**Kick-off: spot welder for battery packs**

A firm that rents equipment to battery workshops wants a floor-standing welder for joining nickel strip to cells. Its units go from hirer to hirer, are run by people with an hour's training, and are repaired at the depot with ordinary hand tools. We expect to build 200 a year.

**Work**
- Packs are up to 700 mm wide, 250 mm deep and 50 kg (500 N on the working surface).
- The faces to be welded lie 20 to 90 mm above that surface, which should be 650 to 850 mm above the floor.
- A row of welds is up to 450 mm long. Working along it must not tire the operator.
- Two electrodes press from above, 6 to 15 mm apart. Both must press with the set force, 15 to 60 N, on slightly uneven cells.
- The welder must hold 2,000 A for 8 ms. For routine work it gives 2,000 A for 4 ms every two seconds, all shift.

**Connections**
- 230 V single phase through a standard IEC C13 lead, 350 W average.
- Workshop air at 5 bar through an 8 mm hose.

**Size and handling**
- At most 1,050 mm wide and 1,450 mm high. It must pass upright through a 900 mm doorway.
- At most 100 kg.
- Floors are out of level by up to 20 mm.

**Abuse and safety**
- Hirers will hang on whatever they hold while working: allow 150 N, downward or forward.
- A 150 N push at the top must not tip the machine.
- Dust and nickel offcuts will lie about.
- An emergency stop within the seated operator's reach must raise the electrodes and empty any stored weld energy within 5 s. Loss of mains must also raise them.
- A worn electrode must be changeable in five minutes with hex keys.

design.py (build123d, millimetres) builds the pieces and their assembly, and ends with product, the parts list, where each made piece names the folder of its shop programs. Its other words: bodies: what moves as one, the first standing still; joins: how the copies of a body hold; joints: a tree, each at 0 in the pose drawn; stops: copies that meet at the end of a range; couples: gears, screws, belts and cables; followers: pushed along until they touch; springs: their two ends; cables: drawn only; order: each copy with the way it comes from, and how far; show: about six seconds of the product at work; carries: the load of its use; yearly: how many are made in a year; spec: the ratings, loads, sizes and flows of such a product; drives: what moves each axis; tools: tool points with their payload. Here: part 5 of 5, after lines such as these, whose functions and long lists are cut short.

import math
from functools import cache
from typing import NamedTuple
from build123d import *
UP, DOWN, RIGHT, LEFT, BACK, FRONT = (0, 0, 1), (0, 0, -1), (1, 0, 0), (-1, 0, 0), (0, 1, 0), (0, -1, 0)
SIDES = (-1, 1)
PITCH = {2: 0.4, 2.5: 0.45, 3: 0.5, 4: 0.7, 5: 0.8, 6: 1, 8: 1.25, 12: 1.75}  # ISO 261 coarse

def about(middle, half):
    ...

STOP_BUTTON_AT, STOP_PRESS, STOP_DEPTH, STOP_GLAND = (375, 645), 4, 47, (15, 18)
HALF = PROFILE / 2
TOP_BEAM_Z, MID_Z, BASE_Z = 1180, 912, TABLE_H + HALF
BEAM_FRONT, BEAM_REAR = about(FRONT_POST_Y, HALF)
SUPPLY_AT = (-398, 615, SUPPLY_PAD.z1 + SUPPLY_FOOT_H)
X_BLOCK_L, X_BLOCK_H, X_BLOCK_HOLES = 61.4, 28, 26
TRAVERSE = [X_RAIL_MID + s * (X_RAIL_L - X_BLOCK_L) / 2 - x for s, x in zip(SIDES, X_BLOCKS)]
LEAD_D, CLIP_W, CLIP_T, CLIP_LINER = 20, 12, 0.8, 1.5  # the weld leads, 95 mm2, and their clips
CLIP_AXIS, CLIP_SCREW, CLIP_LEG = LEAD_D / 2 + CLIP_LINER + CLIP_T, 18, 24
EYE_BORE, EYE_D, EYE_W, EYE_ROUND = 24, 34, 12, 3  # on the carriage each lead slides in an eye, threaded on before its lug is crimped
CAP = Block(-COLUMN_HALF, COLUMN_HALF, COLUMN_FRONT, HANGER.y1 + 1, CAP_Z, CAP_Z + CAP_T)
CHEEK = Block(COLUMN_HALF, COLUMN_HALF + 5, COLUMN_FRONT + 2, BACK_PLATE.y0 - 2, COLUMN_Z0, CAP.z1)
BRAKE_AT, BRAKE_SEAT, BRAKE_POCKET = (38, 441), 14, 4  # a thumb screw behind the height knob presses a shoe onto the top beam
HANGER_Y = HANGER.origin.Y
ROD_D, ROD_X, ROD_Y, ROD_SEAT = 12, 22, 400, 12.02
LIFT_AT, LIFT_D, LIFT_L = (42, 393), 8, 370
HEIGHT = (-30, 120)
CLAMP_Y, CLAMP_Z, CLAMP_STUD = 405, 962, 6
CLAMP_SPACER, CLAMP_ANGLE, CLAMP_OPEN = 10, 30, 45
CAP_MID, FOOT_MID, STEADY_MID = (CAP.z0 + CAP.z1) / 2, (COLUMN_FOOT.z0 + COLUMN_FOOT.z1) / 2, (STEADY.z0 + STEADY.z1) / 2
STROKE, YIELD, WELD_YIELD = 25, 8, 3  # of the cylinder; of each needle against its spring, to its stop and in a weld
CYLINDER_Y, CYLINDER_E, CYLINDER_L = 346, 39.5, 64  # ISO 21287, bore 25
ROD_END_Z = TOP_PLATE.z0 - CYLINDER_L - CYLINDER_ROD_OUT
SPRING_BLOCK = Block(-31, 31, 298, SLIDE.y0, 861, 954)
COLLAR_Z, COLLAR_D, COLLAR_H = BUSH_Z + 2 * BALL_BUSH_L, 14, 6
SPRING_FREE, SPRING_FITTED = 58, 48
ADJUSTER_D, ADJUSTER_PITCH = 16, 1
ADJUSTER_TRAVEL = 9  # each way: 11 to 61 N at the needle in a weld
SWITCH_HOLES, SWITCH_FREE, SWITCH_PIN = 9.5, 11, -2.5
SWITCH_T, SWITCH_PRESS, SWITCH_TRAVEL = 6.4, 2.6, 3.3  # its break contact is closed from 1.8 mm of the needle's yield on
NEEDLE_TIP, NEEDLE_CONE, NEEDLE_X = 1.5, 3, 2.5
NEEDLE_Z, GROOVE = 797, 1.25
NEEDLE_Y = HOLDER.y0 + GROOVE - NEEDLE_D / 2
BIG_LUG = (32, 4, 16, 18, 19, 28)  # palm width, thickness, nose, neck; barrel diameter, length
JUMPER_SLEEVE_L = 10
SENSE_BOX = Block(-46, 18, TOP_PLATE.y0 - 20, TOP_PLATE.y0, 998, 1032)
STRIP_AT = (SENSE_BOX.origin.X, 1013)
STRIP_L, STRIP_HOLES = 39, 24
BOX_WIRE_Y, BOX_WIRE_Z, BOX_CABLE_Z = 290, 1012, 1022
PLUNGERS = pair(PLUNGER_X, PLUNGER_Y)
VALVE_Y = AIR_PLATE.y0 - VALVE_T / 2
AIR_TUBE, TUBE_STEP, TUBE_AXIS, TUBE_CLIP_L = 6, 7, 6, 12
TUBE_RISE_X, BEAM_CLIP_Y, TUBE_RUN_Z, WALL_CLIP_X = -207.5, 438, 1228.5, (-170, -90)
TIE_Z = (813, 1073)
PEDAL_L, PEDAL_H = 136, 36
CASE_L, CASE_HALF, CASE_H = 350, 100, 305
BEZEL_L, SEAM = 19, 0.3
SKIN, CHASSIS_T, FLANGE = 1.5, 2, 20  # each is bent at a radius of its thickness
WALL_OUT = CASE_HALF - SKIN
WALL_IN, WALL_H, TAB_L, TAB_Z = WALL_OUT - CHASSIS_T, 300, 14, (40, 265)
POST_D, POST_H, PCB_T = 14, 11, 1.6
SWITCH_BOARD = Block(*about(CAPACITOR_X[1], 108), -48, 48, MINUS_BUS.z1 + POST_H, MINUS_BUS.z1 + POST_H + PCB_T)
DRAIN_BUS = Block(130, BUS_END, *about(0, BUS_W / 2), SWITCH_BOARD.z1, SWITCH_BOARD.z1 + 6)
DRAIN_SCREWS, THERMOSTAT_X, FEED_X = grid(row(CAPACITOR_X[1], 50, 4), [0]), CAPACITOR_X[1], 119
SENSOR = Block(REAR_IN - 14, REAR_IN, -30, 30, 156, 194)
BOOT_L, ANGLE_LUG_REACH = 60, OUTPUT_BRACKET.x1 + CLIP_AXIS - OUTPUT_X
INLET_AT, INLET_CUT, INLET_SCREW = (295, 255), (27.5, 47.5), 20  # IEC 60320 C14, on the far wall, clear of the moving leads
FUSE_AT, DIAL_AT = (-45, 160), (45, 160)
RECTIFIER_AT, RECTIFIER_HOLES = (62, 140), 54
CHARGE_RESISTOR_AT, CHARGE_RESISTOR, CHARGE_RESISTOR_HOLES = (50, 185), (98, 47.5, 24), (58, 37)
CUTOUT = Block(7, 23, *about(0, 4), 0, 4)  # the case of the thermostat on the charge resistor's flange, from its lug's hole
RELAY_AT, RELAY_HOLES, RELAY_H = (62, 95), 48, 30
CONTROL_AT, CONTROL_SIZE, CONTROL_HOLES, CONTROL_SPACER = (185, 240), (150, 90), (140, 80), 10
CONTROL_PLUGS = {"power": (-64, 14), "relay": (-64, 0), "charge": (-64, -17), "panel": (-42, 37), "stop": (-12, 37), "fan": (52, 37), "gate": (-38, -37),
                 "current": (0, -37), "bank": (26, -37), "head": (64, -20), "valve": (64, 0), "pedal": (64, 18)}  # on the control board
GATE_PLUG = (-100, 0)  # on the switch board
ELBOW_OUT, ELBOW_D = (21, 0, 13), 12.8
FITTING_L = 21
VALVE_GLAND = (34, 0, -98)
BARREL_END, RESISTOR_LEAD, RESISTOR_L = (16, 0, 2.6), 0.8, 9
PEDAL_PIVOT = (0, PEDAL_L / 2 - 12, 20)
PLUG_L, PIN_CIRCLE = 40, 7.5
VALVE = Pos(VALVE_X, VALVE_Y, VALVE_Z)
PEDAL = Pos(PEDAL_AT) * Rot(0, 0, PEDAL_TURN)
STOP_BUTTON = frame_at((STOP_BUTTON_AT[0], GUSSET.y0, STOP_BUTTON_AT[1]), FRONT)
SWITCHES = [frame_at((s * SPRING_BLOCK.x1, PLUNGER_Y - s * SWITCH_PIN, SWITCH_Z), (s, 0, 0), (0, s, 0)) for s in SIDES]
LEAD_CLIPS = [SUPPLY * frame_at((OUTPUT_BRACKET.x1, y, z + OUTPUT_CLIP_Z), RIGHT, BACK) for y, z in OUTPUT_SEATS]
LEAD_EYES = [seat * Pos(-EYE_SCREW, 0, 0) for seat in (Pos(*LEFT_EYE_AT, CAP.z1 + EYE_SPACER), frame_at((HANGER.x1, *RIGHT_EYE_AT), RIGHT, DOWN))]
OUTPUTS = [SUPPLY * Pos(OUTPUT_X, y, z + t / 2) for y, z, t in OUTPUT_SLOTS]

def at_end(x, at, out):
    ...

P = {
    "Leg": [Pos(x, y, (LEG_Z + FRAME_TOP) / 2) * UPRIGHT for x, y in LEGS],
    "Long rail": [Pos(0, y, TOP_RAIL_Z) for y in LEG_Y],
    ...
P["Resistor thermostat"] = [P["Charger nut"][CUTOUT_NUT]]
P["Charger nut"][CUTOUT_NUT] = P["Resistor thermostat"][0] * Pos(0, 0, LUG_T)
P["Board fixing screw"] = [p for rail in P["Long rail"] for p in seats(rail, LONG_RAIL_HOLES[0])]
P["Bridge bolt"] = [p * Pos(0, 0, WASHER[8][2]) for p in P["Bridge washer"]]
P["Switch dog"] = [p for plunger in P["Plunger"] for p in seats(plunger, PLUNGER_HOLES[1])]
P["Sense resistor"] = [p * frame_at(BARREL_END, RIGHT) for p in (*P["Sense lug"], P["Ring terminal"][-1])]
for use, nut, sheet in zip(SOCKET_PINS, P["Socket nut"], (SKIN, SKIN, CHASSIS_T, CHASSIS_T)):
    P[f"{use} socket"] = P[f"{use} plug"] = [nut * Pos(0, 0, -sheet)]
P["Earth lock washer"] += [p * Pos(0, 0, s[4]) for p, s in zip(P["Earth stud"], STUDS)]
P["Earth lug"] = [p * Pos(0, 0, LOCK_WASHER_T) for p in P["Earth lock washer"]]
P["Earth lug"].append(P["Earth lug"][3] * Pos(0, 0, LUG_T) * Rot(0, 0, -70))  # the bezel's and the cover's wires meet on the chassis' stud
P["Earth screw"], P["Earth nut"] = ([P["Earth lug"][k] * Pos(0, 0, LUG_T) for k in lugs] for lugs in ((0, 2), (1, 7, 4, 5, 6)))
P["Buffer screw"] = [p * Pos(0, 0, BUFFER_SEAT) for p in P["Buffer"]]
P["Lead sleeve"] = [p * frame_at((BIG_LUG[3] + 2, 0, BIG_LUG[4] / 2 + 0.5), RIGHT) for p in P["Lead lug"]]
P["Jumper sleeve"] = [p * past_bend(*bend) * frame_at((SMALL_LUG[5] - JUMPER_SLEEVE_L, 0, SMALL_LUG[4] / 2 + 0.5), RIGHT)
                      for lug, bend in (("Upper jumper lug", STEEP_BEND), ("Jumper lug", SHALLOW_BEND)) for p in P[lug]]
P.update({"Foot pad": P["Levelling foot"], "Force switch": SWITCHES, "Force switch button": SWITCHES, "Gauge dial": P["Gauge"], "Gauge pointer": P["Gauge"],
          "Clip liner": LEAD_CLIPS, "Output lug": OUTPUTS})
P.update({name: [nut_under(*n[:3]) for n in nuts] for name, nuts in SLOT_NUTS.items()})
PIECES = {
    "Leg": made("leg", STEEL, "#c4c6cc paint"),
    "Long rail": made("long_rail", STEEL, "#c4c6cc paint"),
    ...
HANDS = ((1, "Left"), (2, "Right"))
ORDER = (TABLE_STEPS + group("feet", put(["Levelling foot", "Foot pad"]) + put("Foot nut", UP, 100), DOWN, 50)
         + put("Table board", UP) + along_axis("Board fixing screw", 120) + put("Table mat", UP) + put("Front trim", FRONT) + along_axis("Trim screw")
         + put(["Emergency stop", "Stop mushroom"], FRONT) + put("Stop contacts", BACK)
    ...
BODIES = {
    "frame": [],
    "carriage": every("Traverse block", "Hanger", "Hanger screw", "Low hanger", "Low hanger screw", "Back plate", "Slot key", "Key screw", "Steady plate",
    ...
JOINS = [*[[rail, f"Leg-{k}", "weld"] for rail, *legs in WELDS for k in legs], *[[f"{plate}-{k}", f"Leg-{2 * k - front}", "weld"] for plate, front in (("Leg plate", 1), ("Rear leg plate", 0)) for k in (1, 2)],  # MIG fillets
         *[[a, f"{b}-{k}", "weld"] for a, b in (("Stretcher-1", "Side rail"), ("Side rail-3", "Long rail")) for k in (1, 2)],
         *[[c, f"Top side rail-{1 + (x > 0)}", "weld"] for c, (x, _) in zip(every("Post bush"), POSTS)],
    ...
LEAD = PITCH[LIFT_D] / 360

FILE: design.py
# Two settings are made with tools and drawn as fixed: the stop nut on its rod (the stroke) and each holder in its slot (the needles' gap)
JOINTS = [
    {"name": "traverse", "type": "slide", "on": "frame", "moves": "carriage", "at": [0, BEAM_REAR + X_BLOCK_H / 2, TOP_BEAM_Z], "axis": RIGHT,
     "range": TRAVERSE, "after": {"brake": 180}, "holds_by": ["Brake shoe-1", "Top beam-1"]},
    {"name": "brake", "type": "screw", "on": "carriage", "moves": "brake", "at": [*BRAKE_AT, CAP.z1], "axis": UP, "pitch": PITCH[6], "range": [0, 360]},
    {"name": "height knob", "type": "hinge", "on": "carriage", "moves": "knob", "at": [*LIFT_AT, CAP_MID], "axis": DOWN, "range": [h / LEAD for h in HEIGHT],
     "after": {"height clamp": CLAMP_OPEN}},
    {"name": "height", "type": "slide", "on": "carriage", "moves": "head", "at": [0, ROD_Y, CLAMP_Z], "axis": UP, "range": HEIGHT,
     "after": {"height clamp": CLAMP_OPEN}, "holds_by": ["Clamp spacer-1", "Cheek-2"]},
    {"name": "height clamp", "type": "screw", "on": "head", "moves": "lever", "at": [CHEEK.x1, CLAMP_Y, CLAMP_Z], "axis": RIGHT, "pitch": PITCH[CLAMP_STUD],
     "range": [0, CLAMP_OPEN]},
    {"name": "weld stroke", "type": "slide", "on": "head", "moves": "slide", "at": [0, CYLINDER_Y, ROD_END_Z], "axis": DOWN, "range": [0, STROKE]},
    *[joint for (k, hand), (x, y), switch in zip(HANDS, PLUNGERS, SWITCHES) for side in [hand.lower()] for joint in (
        {"name": f"{side} needle", "type": "slide", "on": "slide", "moves": f"{side} needle", "at": [x, y, SPRING_BLOCK.z0], "axis": UP, "range": [0, YIELD]},
        {"name": f"{side} force", "type": "screw", "on": "slide", "moves": f"{side} adjuster", "at": [x, y, SPRING_BLOCK.z1], "axis": DOWN,
         "pitch": ADJUSTER_PITCH, "range": about(0, 360 * ADJUSTER_TRAVEL / ADJUSTER_PITCH),
         "holds_by": [f"Adjuster set screw-{k}", f"Force adjuster-{k}"]},
        {"name": f"{side} switch", "type": "slide", "on": "slide", "moves": f"{side} button",
         "at": (switch * Pos(SWITCH_PIN, SWITCH_FREE, SWITCH_T / 2)).position, "axis": UP, "range": [SWITCH_PRESS - SWITCH_TRAVEL, SWITCH_PRESS]})],
    # the treadle is not held: the foot switch's own spring lifts it
    {"name": "pedal", "type": "hinge", "on": "frame", "moves": "treadle", "at": (PEDAL * Pos(PEDAL_PIVOT)).position, "axis": PEDAL.x_axis.direction,
     "range": [0, 2.8], "holds_by": ["Pedal base-1", "Pedal treadle-1"]},
    {"name": "dial", "type": "hinge", "on": "frame", "moves": "dial", "at": at_end(-BEZEL_L, DIAL_AT, LEFT).position, "axis": RIGHT,
     "holds_by": ["Dial encoder-1", "Dial shaft-1"]},
    {"name": "emergency stop", "type": "slide", "on": "frame", "moves": "mushroom", "at": STOP_BUTTON.position, "axis": BACK,
     "range": [0, STOP_PRESS], "holds_by": ["Emergency stop-1", "Stop mushroom-1"]},
]


def mouth(body, place, point, way):
    """A cable's end at a point of a piece, and the way it runs there."""
    start = (place * Pos(point)).position
    return [body, start, (place * Pos(Vector(point) + Vector(way))).position - start]


def cable(d, finish, *stops):
    """A cable through (body, point) stops; where no direction is given it runs from the stop before toward the next."""
    points = [Vector(s[1]) for s in stops]
    ways = [Vector(s[2]) if len(s) > 2 else (points[min(k + 1, len(stops) - 1)] - p).normalized()
            + (p - points[k - 1]).normalized() if 0 < k < len(stops) - 1 else points[k + (k == 0)] - points[k - (k > 0)]
            for k, (s, p) in enumerate(zip(stops, points))]
    return {"d": d, "finish": finish, "through": [[s[0], [round(v, 2) for v in p], [round(v, 3) for v in way.normalized()]]
                                                  for s, p, way in zip(stops, points, ways)]}


def on(body, *points):
    return [[body, p] for p in points]


def wire(d, finish, *points):
    """A wire inside the supply: points, or (point, direction), from the supply's origin."""
    return cable(d, finish, *[["frame", Vector(SUPPLY_AT) + Vector(p[0]), p[1]] if len(p) == 2 else ["frame", Vector(SUPPLY_AT) + Vector(p)] for p in points])


def header(name, way):
    x, z = CONTROL_PLUGS[name]
    return (CONTROL_AT[0] + x, WALL_IN - CONTROL_SPACER - PCB_T, CONTROL_AT[1] + z), way


def tube_end(name, k, sign):
    return mouth("frame", P[name][k], (0, 0, FITTING_L - 5), (0, 0, sign))


def lead_end(k):
    return mouth("head", P["Lead lug"][k], (BIG_LUG[3] + BIG_LUG[5], 0, BIG_LUG[4] / 2 + 0.5), LEFT)


def jumper_end(body, k, sign):
    return mouth(body, P["Jumper sleeve"][k], (0, 0, JUMPER_SLEEVE_L), (0, 0, sign))


def barrel_end(body, name, k, sign):
    return mouth(body, P[name][k], BARREL_END, (sign, 0, 0))


def resistor_end(body, k):
    return mouth(body, P["Sense resistor"][k], (0, 0, RESISTOR_L), DOWN)


def inside(stop):
    return tuple(stop[1] - Vector(SUPPLY_AT)), tuple(stop[2])


def ring_end(name, k, sign=-1):
    return inside(barrel_end("frame", name, k, sign))


def plug_end(use):
    return mouth("frame", P[f"{use} plug"][0], (0, 0, PLUG_L), DOWN)


def in_clip(k):
    return mouth("frame", LEAD_CLIPS[k], (0, 0, CLIP_AXIS), FRONT)


def in_eye(k):
    return mouth("carriage", LEAD_EYES[k], (0, 0, EYE_D / 2), FRONT)


def tie(body, centre, axis, r, finish="black plastic"):
    """A cable tie round a bundle."""
    place = Plane(origin=centre, z_dir=axis).location
    return cable(2, finish, *[mouth(body, place * Rot(0, 0, a), (r, 0, 0), BACK) for a in range(0, 361, 90)])


def box_exit(side, dy, dz):
    """A wire's way from the terminal strip through the white box's side."""
    return [["head", (STRIP_AT[0] + side * x, BOX_WIRE_Y + dy, BOX_WIRE_Z + dz), (side, 0, 0)] for x in (STRIP_L / 2, SENSE_BOX.size[0] / 2 + 2)]


def socket_back(use):
    return inside(mouth("frame", P[f"{use} socket"][0], (0, 0, -7.5), UP))


def wall_unit(at, dx, dz, height, way):
    """A terminal on top of a unit that is screwed to the far wall."""
    return (at[0] + dx, WALL_IN - height, at[1] + dz), way


def cutout_end(side, sign):
    return inside(mouth("frame", P["Resistor thermostat"][0], (CUTOUT.x1, 2 * side, CUTOUT.z1 / 2), (sign, 0, 0)))


def air_tube(k, *last):
    """From the valve through the three clips, round the supply's corner, in a loop to the carriage, and down to the cylinder."""
    step = TUBE_STEP * (k - 0.5)
    x, z, y, top = TUBE_RISE_X - step, TUBE_RUN_Z + step, SUPPLY_AT[1] - CASE_HALF - TUBE_AXIS, TOP_BEAM_Z + HALF + TUBE_AXIS
    r = 3 * AIR_TUBE
    return cable(AIR_TUBE, CLEAR_TUBE, tube_end("Cylinder fitting", k, 1), mouth("frame", P["Cylinder fitting"][k], (0, 0, FITTING_L), UP),
                 ["frame", (x, VALVE_Y, top - r - 14 * (1 - k)), UP], *[["frame", (x, VALVE_Y, top - r), UP]] * (1 - k), ["frame", (x, VALVE_Y + r, top), BACK],
                 ["frame", (x, BEAM_CLIP_Y + TUBE_CLIP_L / 2, top), BACK], ["frame", (x, y - r, z), BACK], ["frame", (x + r, y, z), RIGHT],
                 ["frame", (-52, y, z), RIGHT], ["frame", (-34, y + r, z), BACK], ["frame", (-36, 700, z - 8), BACK], ["frame", (4, 752, z - 26), RIGHT],
                 ["frame", (45, 703, z - 28), (0.3, -1, 0)], ["carriage", (97, HANGER_Y, 1211 + step), FRONT],
                 ["carriage", (97, 425, 1213 + step), FRONT], ["carriage", (95, 365 - 0.6 * step, 1198 + 0.8 * step), BUNDLE_WAY],
                 *on("head", (56 + step, 322, 1090), (16, 328 + step, 1041), (-30, 328 + step, 1040), *last),
                 mouth("head", P["Cylinder elbow"][1 - k], ELBOW_OUT, LEFT))


BLACK, CLEAR_TUBE = "black rubber", "#ececf2 plastic"
BROWN, BLUE, RED = "brown plastic", "#1535d0 plastic", "red plastic"
GREY, EARTH = "grey plastic", "#9ab820 plastic"
INLET_BACK = WALL_OUT - 24
BUNDLE_WAY = Vector(-0.15, -0.8, -0.6)  # at the right lead's tie, which stays short of the eye at the top of the height's travel

# Rails
#   230 V, 1.6 A (3 A for the first second of a charge): mains inlet (switch, fuse T4 A) -> transformer and low voltage supply; each mains core lies in a sleeve.
#   Earth: inlet -> chassis and rear panel; chassis -> cover, bezel and column.
#   24 V AC: transformer -> fuse T20 A -> thyristor bridge -> charge relay -> 0.68 ohm -> plus busbar; bridge -> minus busbar.
#     The resistor holds the current to 44 A at the peak, into an empty bank. The bank is 1.2 F at 24 V (30 V at most), bled by 100 ohm.
#     Without its coil's current the relay parts the bank from the bridge and empties it through the same resistor, in 4 s.
#     A thermostat on the resistor's flange drops the relay at 75 C, so a long run of heavy welds can't overheat the wall; the fan runs on.
#   Weld, 8000 A at the peak from 30 V, or 2000 A held for 10 ms: plus busbar -> left lead (95 mm2) -> left jumper -> needles -> right jumper -> right lead
#     -> current sensor -> drain busbar -> 24 transistors -> minus busbar.
#     Comparators on the control board chop the transistors to hold the current or the needles' voltage, and end a pulse that is too long or too high.
#     While the transistors are open, the leads' current runs on through the two freewheel diodes, from the drain busbar to the plus busbar.
#   24 V, 1.1 A: low voltage supply -> control board -> fan;
#     through both stop contacts and both thermostats -> valve (0.13 A), charge relay (0.08 A) and the 12 V gate supply. 5 V and 3.3 V are made on the board.
# Loads and inputs, each on its header of the control board; no two headers take the same plug
#   valve coil: valve socket, "valve"; force switches in series and the two sense leads: head socket, "head"; pedal: pedal socket, "pedal";
#   stop button (stop socket) and thermostats in series: "stop"; transistor gates: "gate"; thyristor trigger: "charge"; relay coil: "relay";
#   current sensor: "current"; bank voltage: "bank"; display and dial: "panel"; fan: "fan".
#   Each sense lead and the bank's voltage wire begins with 1 kohm in its lug, so a chafed core takes 30 mA at most.
# Air, 5 bar: plug -> filter regulator -> 5/2 valve -> cylinder; the silencers' throttles set the speeds; without power the valve lifts the head.
CABLES = [
    # each lead is clipped on the supply and slides in its eye on the carriage, so the loop behind gives both the traverse and the height their slack
    cable(LEAD_D, BLACK, mouth("frame", OUTPUTS[0], (ANGLE_LUG_REACH, 0, -40), DOWN), in_clip(0), ["frame", (-5, 626, 968), (-0.15, 1, 0)],
          ["frame", (-14, 692, 1036), UP], ["frame", (-16, 690, 1190), UP], ["frame", (-20, 620, 1256), FRONT],
          ["frame", (-20, 512, 1252), (-0.1, -1, 0)], in_eye(0), ["carriage", (-62, 334, 1220), (-0.68, -0.55, -0.5)],
          ["head", (-103, 312, 1095), (0, 0.15, -1)], lead_end(0)),
    cable(LEAD_D, BLACK, mouth("frame", OUTPUTS[1], (ANGLE_LUG_REACH, 0, -40), DOWN), in_clip(1), ["frame", (23, 695, 970), (0.35, 1, 0)],
          ["frame", (42, 775, 1048), UP], ["frame", (44, 775, 1125), UP], ["frame", (62, 703, 1198), (0.3, -1, 0.05)],
          in_eye(1), ["carriage", (112, 400, 1214), (-0.05, -1, -0.15)], ["head", (92, 318, 1110), (-0.25, 0.05, -1)],
          lead_end(1)),
    *[cable(11, BLACK, jumper_end("head", k, 1), ["head", (s * 66, 409, 891), (0, 0.5, -0.86)], ["slide", (s * 68, 415, 843), (0, -0.37, -0.93)],
            ["slide", (s * 61, 375, 815), (-0.22 * s, -1, -0.08)], jumper_end(f"{hand.lower()} needle", k + 2, -1))
      for k, (s, (_, hand)) in enumerate(zip(SIDES, HANDS))],
    # the sense leads and the switches' wires bow forward, which gives the stroke its slack
    cable(2, GREY, *box_exit(-1, -0.5, 0), *on("head", (-58, 280, 1000), (-44, 252, 978)), *on("slide", (-32, 224, 935), (-15, 244, 890)),
          resistor_end("left needle", 0)),
    cable(2, BLUE, *box_exit(1, -0.5, 0), *on("head", (33, 280, 1002), (45, 250, 972)), *on("slide", (36, 224, 925), (15, 246, 885)),
          resistor_end("right needle", 1)),
    *[cable(1.5, BLACK, *box_exit(s, 1.4, core), *on("head", (SENSE_BOX.origin.X + s * 45, 294 + core, 1000), (s * 50, 258 + 2 * core, 982)),
            ["slide", (s * 46, 258 + 2 * core, 950)], *[mouth("slide", switch, (tag, rise, SWITCH_T / 2 + 10), FRONT) for rise in (15, -11)],
            mouth("slide", switch, (tag, -16, SWITCH_T / 2 + 5), DOWN), mouth("slide", switch, (tag, -9.3, SWITCH_T / 2), BACK))
      for s, switch in zip(SIDES, SWITCHES) for core, tag in ((-0.8, -8 * s), (0.8, 8 * s))],
    # head cable, earth wire and air tubes are tied to the right lead; their loops behind the column give the traverse its slack
    cable(6, BLACK, *[["head", (x, BOX_WIRE_Y, BOX_CABLE_Z), RIGHT] for x in (STRIP_AT[0] + STRIP_L / 2, SENSE_BOX.x1 + 6)],
          ["head", (44, 294, 1043), (0.05, 0.3, 1)], ["head", (49, 314, 1094)], ["carriage", (88, 366, 1197), -BUNDLE_WAY],
          ["carriage", (90, 425, 1211), BACK], ["carriage", (90, HANGER_Y, 1208), BACK],
          ["frame", (52, 640, 1186), (-0.2, 1, -0.5)], ["frame", (46, 670, 1120), DOWN], ["frame", (44, 660, 1060), DOWN], ["frame", (42, 615, 1012), FRONT],
          ["frame", (36, 570, 1060), UP], ["frame", (30, 568, 1150), UP], plug_end("Head")),
    cable(4, BLACK, barrel_end("carriage", "Earth lug", 2, 1), *on("carriage", (48, 423, 1093), (70, 420, 1074), (92, 415, 1060), (109, 406, 1051.5), (124, 396, 1066),
            (114, 392, 1110), (118, 402, 1165), (131, 430, 1208)), ["carriage", (138, HANGER_Y, 1214), BACK],
          *on("frame", (78, 705, 1196), (58, 775, 1150)), ["frame", (56, 798, 1045), DOWN], ["frame", (20, 802, 1000), LEFT],
          *on("frame", (-16, 778, 1045), (-44, 728, 1146)), barrel_end("frame", "Earth lug", 1, -1)),
    cable(5, BLACK, mouth("frame", VALVE, VALVE_GLAND, DOWN), *on("frame", (-200, 440, 1025), (-139, 470, 993), (-90, 490, 975), (-20, 505, 985),
            (20, 520, 1080), (22, 535, 1160)), plug_end("Valve")),
    # the cords of pedal and stop button are stuck along the frame with tie mounts
    cable(6, "dark grey rubber", mouth("frame", PEDAL, (0, PEDAL_L / 2 + 10, 14), BACK),
          *on("frame", (262, 270, 8), (296, 346, 3), (350, 580, 3), (380, 748, 10), (396, 766, 85)), ["frame", (430, 744, 220), UP],
          ["frame", (430, 744, 620), UP], ["frame", (432, 758, 720), UP], *on("frame", (426, 712, 850)), ["frame", (370, 700, 912), LEFT],
          ["frame", (0, 700, 912), LEFT], *on("frame", (-80, 738, 935), (-116, 778, 1030)), ["frame", (-118, 778, 1095), UP], plug_end("Pedal")),
    cable(6, BLACK, mouth("frame", STOP_BUTTON, (0, 0, -STOP_DEPTH - STOP_GLAND[1]), DOWN), ["frame", (405, 200, 697), BACK], ["frame", (405, 640, 697), BACK],
          ["frame", (402, 715, 672), BACK], ["frame", (402, 760, 720), UP], *on("frame", (400, 714, 850)), ["frame", (350, 700, 905), LEFT],
          ["frame", (20, 700, 905), LEFT], *on("frame", (-52, 738, 930), (-86, 778, 1030)), ["frame", (-88, 778, 1095), UP], plug_end("Stop")),
    cable(8, CLEAR_TUBE, mouth("frame", P["Air plug"][0], (0, 0, 0), DOWN), *on("frame", (-376, 780, 36)), ["frame", (-430, 744, 240), UP],
          ["frame", (-430, 744, 620), UP], ["frame", (-450, 762, 715), UP], ["frame", (-456, 725, 752), FRONT],
          ["frame", (-456, 520, 752), FRONT], ["frame", (-456, 474, 800), UP], ["frame", (-456, 474, 1070), UP],
          *on("frame", (-468, 440, 1116), (-460, 402, 1146)), tube_end("Supply fitting", 0, -1)),
    cable(8, "#55555c plastic", tube_end("Supply fitting", 1, 1), tube_end("Supply fitting", 2, -1)),
    air_tube(0, (-68, 318, 1026), (-78, 304, 990), (-55, 300, 966)),
    air_tube(1, (-60, 340, 1036), (-76, 322, 1024), (-56, 304, 1016)),
    *[cable(2, BLACK, *on("frame", (-452, 429, z), (-430, 428.5, z), (-408.5, 430, z), (-408.5, 470, z), (-430, 472, z), (-456, 481, z), (-461, 470, z),
                          (-452, 432, z))) for z in TIE_Z],  # ties round the post and the air hose
    cable(2.5, "white plastic", *on("head", (-50, 384, 891), (-56, 384, 890), (-58, 390, 890), (-58, 414, 889), (-66, 422, 888), (-75, 412, 887),
                                    (-72, 380, 886), (-58, 312, 885), (-34, 294, 886), (0, 291, 887), (34, 293, 888), (49, 308, 890), (54, 378, 891),
                                    (49, 384, 891), (0, 384, 891), (-50, 384, 891))),  # loose tie round the head and the left jumper
    tie("carriage", (102, 365, 1198), BUNDLE_WAY, 20), tie("head", (54, 319, 1092), (0.4, 0.3, 1), 12), tie("carriage", (107, 407.5, 1044), (0.8, -0.5, -0.4), 9.5),
    *[wire(3, colour, ((INLET_AT[0] + dx, INLET_BACK, 262), FRONT), (255, 30 + dx, 255), (100, y, 205), ((51, y, 104), DOWN))
      for colour, dx, y in ((BROWN, -7, -30), (BLUE, 7, -15))],
    wire(4, GREY, ((INLET_AT[0], INLET_BACK, 272), FRONT), (255, 30, 275), (95, 40, 255), ((85, 82.5, 250), BACK)),
    wire(3, EARTH, ((INLET_AT[0] - 4, INLET_BACK, 240), FRONT), (278, 55, 225), (260, 66, 195), (266, 88, 181), ring_end("Earth lug", 0)),
    wire(3, EARTH, ((INLET_AT[0] + 4, INLET_BACK, 240), FRONT), (304, 30, 244), (312, -8, 256), (334, -14, 260), ring_end("Earth lug", 6)),
    wire(3, EARTH, ring_end("Earth lug", 3, 1), (110, 84, 160), (92, 62, 159), (20, 62, 150), (-8, 60, 138), ring_end("Earth lug", 5)),
    wire(3, EARTH, ring_end("Earth lug", 7, 1), (122, 84, 194), (106, 68, 222), (101, 66, 280), (110, 20, 290), (130, -30, 270), (150, 10, 280),
         (165, 38, 298), ring_end("Earth lug", 4)),  # long enough to lift the cover off
    wire(3.5, "yellow plastic", ((47, 10, 104), UP), (48, -15, 140), (42, -40, 156), ((SKIN + 21.5, FUSE_AT[0], FUSE_AT[1] - 3), LEFT)),
    wire(3.5, "yellow plastic", ((SKIN + 21.5, FUSE_AT[0], FUSE_AT[1] + 3), RIGHT), (48, -25, 163), (52, 30, 150), wall_unit(RECTIFIER_AT, -10, 6, 22, BACK)),
    wire(3.5, "yellow plastic", ((55, 25, 104), UP), (54, 45, 129), wall_unit(RECTIFIER_AT, -10, -6, 22, BACK)),
    wire(3.5, RED, wall_unit(RECTIFIER_AT, 10, -8, 22, FRONT), (73, 48, 118), wall_unit(RELAY_AT, 12, 8, RELAY_H, BACK)),
    wire(3.5, RED, wall_unit(RELAY_AT, -14, 11, RELAY_H, FRONT), (34, 50, 114), (14, 50, 150), (9, 56, 178),
         wall_unit(CHARGE_RESISTOR_AT, -42, 0, CHARGE_RESISTOR[2], BACK)),
    wire(3.5, RED, wall_unit(CHARGE_RESISTOR_AT, 42, 0, CHARGE_RESISTOR[2], FRONT), (82, 54, 178), (84, 54, 160), ring_end("Ring terminal", 3)),
    wire(3.5, BLACK, wall_unit(RECTIFIER_AT, 10, 8, 22, FRONT), (74, 30, 150), (86, 3, 156), ring_end("Ring terminal", 0)),
    wire(3.5, BLACK, wall_unit(RELAY_AT, 0, 11, RELAY_H, FRONT), (68, 46, 112), (74, 5, 135), (84, -11, 154), ring_end("Ring terminal", 2)),
    wire(2.5, RED, ((290, 82.5, 215), FRONT), (276, 70, 196), (225, 84, 176), (202, 87, 160), ring_end("Ring terminal", 4)),
    wire(2.5, BLACK, ((284, 82.5, 215), FRONT), (240, 58, 196), (112, 40, 185), (92, 20, 168), ring_end("Ring terminal", 1)),
    wire(3, RED, ((85, 82.5, 232), FRONT), (102, 62, 243), header("power", BACK)),
    wire(3, GREY, header("relay", FRONT), (106, 50, 205), (96, 40, 130), (92, 48, 88), wall_unit(RELAY_AT, 14, -10, RELAY_H, BACK)),
    wire(3, GREY, header("charge", FRONT), (100, 54, 195), (68, 54, 156), wall_unit(RECTIFIER_AT, 0, 10, 22, BACK)),
    wire(4, GREY, header("panel", FRONT), (90, 40, 270), ((0.5, -20, 262), LEFT)),
    wire(3, GREY, header("panel", FRONT), (100, 48, 230), (30, 45, 170), ((-10.5, *DIAL_AT), LEFT)),
    wire(3, RED, header("stop", FRONT), (240, 50, 235), (300, 66, 185), (310, 76, 156), socket_back("Stop")),
    wire(3, RED, ((THERMOSTAT_X, 0, DRAIN_BUS.z1 + 13), UP), (260, 30, 205), (304, 64, 180), (312, 76, 155), socket_back("Stop")),
    wire(3, RED, ((THERMOSTAT_X + 4, 3, DRAIN_BUS.z1 + 13), UP), (205, 12, 216), (110, 16, 210), (84, 46, 201), (58, 80, 202), cutout_end(-1, -1)),
    wire(3, RED, cutout_end(1, 1), (58, 80, 207), (84, 50, 206), (116, 24, 222), (165, 44, 268), header("stop", BACK)),
    wire(3, BLACK, header("fan", FRONT), (275, 55, 290), ((323.5, 62, 283), RIGHT)),
    wire(4, GREY, header("gate", FRONT), (130, 30, 205), ((SWITCH_BOARD.origin.X + GATE_PLUG[0], GATE_PLUG[1], SWITCH_BOARD.z1), DOWN)),

    wire(3, GREY, header("current", FRONT), (240, 40, 200), ((SENSOR.x0, 12, 186), RIGHT)),
    wire(2, RED, header("bank", FRONT), (200, 68, 190), (184, 80, 176), (178, 92, 164), inside(resistor_end("frame", 2))),
    *[wire(4, BLACK, header(use.lower(), FRONT), (275, 10, z), socket_back(use)) for use, z in (("Valve", 200), ("Head", 210))],
    wire(4, BLACK, header("pedal", FRONT), (268, 58, 225), (281, 70, 180), (280, 76, 157), socket_back("Pedal")),
]

WELD = [{"move": {"pedal": 2.8, "weld stroke": STROKE - WELD_YIELD}, "seconds": 0.4},
        {"move": {"weld stroke": STROKE, "left needle": WELD_YIELD, "right needle": WELD_YIELD}, "seconds": 0.25},
        {"move": {"weld stroke": STROKE - WELD_YIELD, "left needle": 0, "right needle": 0}, "seconds": 0.15},
        {"move": {"pedal": 0, "weld stroke": 0}, "seconds": 0.3}]

product = {
    "name": "Gantry pneumatic battery spot welder",
    "yearly": 200,
    "pieces": PIECES,
    "bodies": BODIES,
    "joins": JOINS,
    "joints": JOINTS,
    "stops": [*[{"joint": "traverse", "at": end, "between": [f"Traverse block-{k}", f"Buffer-{k}"]} for k, end in zip((1, 2), TRAVERSE)],
              *[{"joint": "height", "at": end, "between": ["Clamping lever-1", "Cheek-2"]} for end in HEIGHT],
              {"joint": "weld stroke", "at": STROKE, "between": ["Stop nut-1", "Stop lug-1"]},
              *[{"joint": f"{hand.lower()} needle", "at": end, "between": copies} for k, hand in HANDS
                for end, copies in ((0, [f"Plunger-{k}", f"Ball bush-{k + 2}"]), (YIELD, [f"{hand} needle arm-1", "Spring block-1"]))]],
    "couples": [{"follows": "height", "drive": "height knob", "ratio": LEAD, "between": ["Height slider-1", "Height screw-1"]}],
    "followers": [{"joint": f"{hand.lower()} switch", "between": [f"Force switch button-{k}", f"Switch dog-{k}"], "toward": 1} for k, hand in HANDS],
    "springs": [{"copy": f"Needle spring-{k}", "from": [f"{hand.lower()} needle", [x, y, COLLAR_Z + COLLAR_H]],
                 "to": [f"{hand.lower()} adjuster", [x, y, COLLAR_Z + COLLAR_H + SPRING_FITTED]]} for (k, hand), (x, y) in zip(HANDS, PLUNGERS)],
    "drives": [{"joint": "weld stroke", "by": ["Cylinder body-1", "Cylinder rod-1"], "rated": 245, "peak": 295, "speed": 150}],
    "tools": [{"on": "Needle-2", "at": [NEEDLE_X, NEEDLE_Y, NEEDLE_Z], "payload_kg": 0}],  # it presses on the work and lifts nothing
    "cables": CABLES,
    "order": ORDER,
    "carries": [{"on": ["Glass-1"], "newtons": 500}],
    "show": [{"move": {"brake": 180, "height clamp": CLAMP_OPEN}, "seconds": 0.3}, {"move": {"traverse": -120, "height knob": 35 / LEAD}, "seconds": 1.2},
             {"move": {"height knob": 10 / LEAD}, "seconds": 0.6},
             {"move": {"height clamp": 0}, "seconds": 0.2}, *WELD, {"move": {"traverse": 40}, "seconds": 0.6}, *WELD,
             {"move": {"traverse": 200}, "seconds": 0.6}, *WELD],
    "spec": {"grams": 80000,
             "volts": 230, "watts": 350,
             "loads": [{"on": f"Needle-{k}", "newtons": 60, "way": UP, "at": [s * NEEDLE_X, NEEDLE_Y, NEEDLE_Z]} for k, s in zip((1, 2), SIDES)]
             + [{"on": "Handle grip-1", "newtons": 150, "way": way} for way in (DOWN, FRONT)],
             "flows": [{"of": "air", "bar": 5, "in": (P["Air plug"][0] * Pos(0, 0, 44)).position,
                        "out": (P["Cylinder elbow"][0] * Pos(ELBOW_OUT) * Pos(-5, 0, 0)).position, "bore": 2}],
             "work": [{"drive": "weld stroke", "by": "fluid", "out": "weld stroke", "travel": STROKE, "newtons": 120, "rated": 245}]},
}
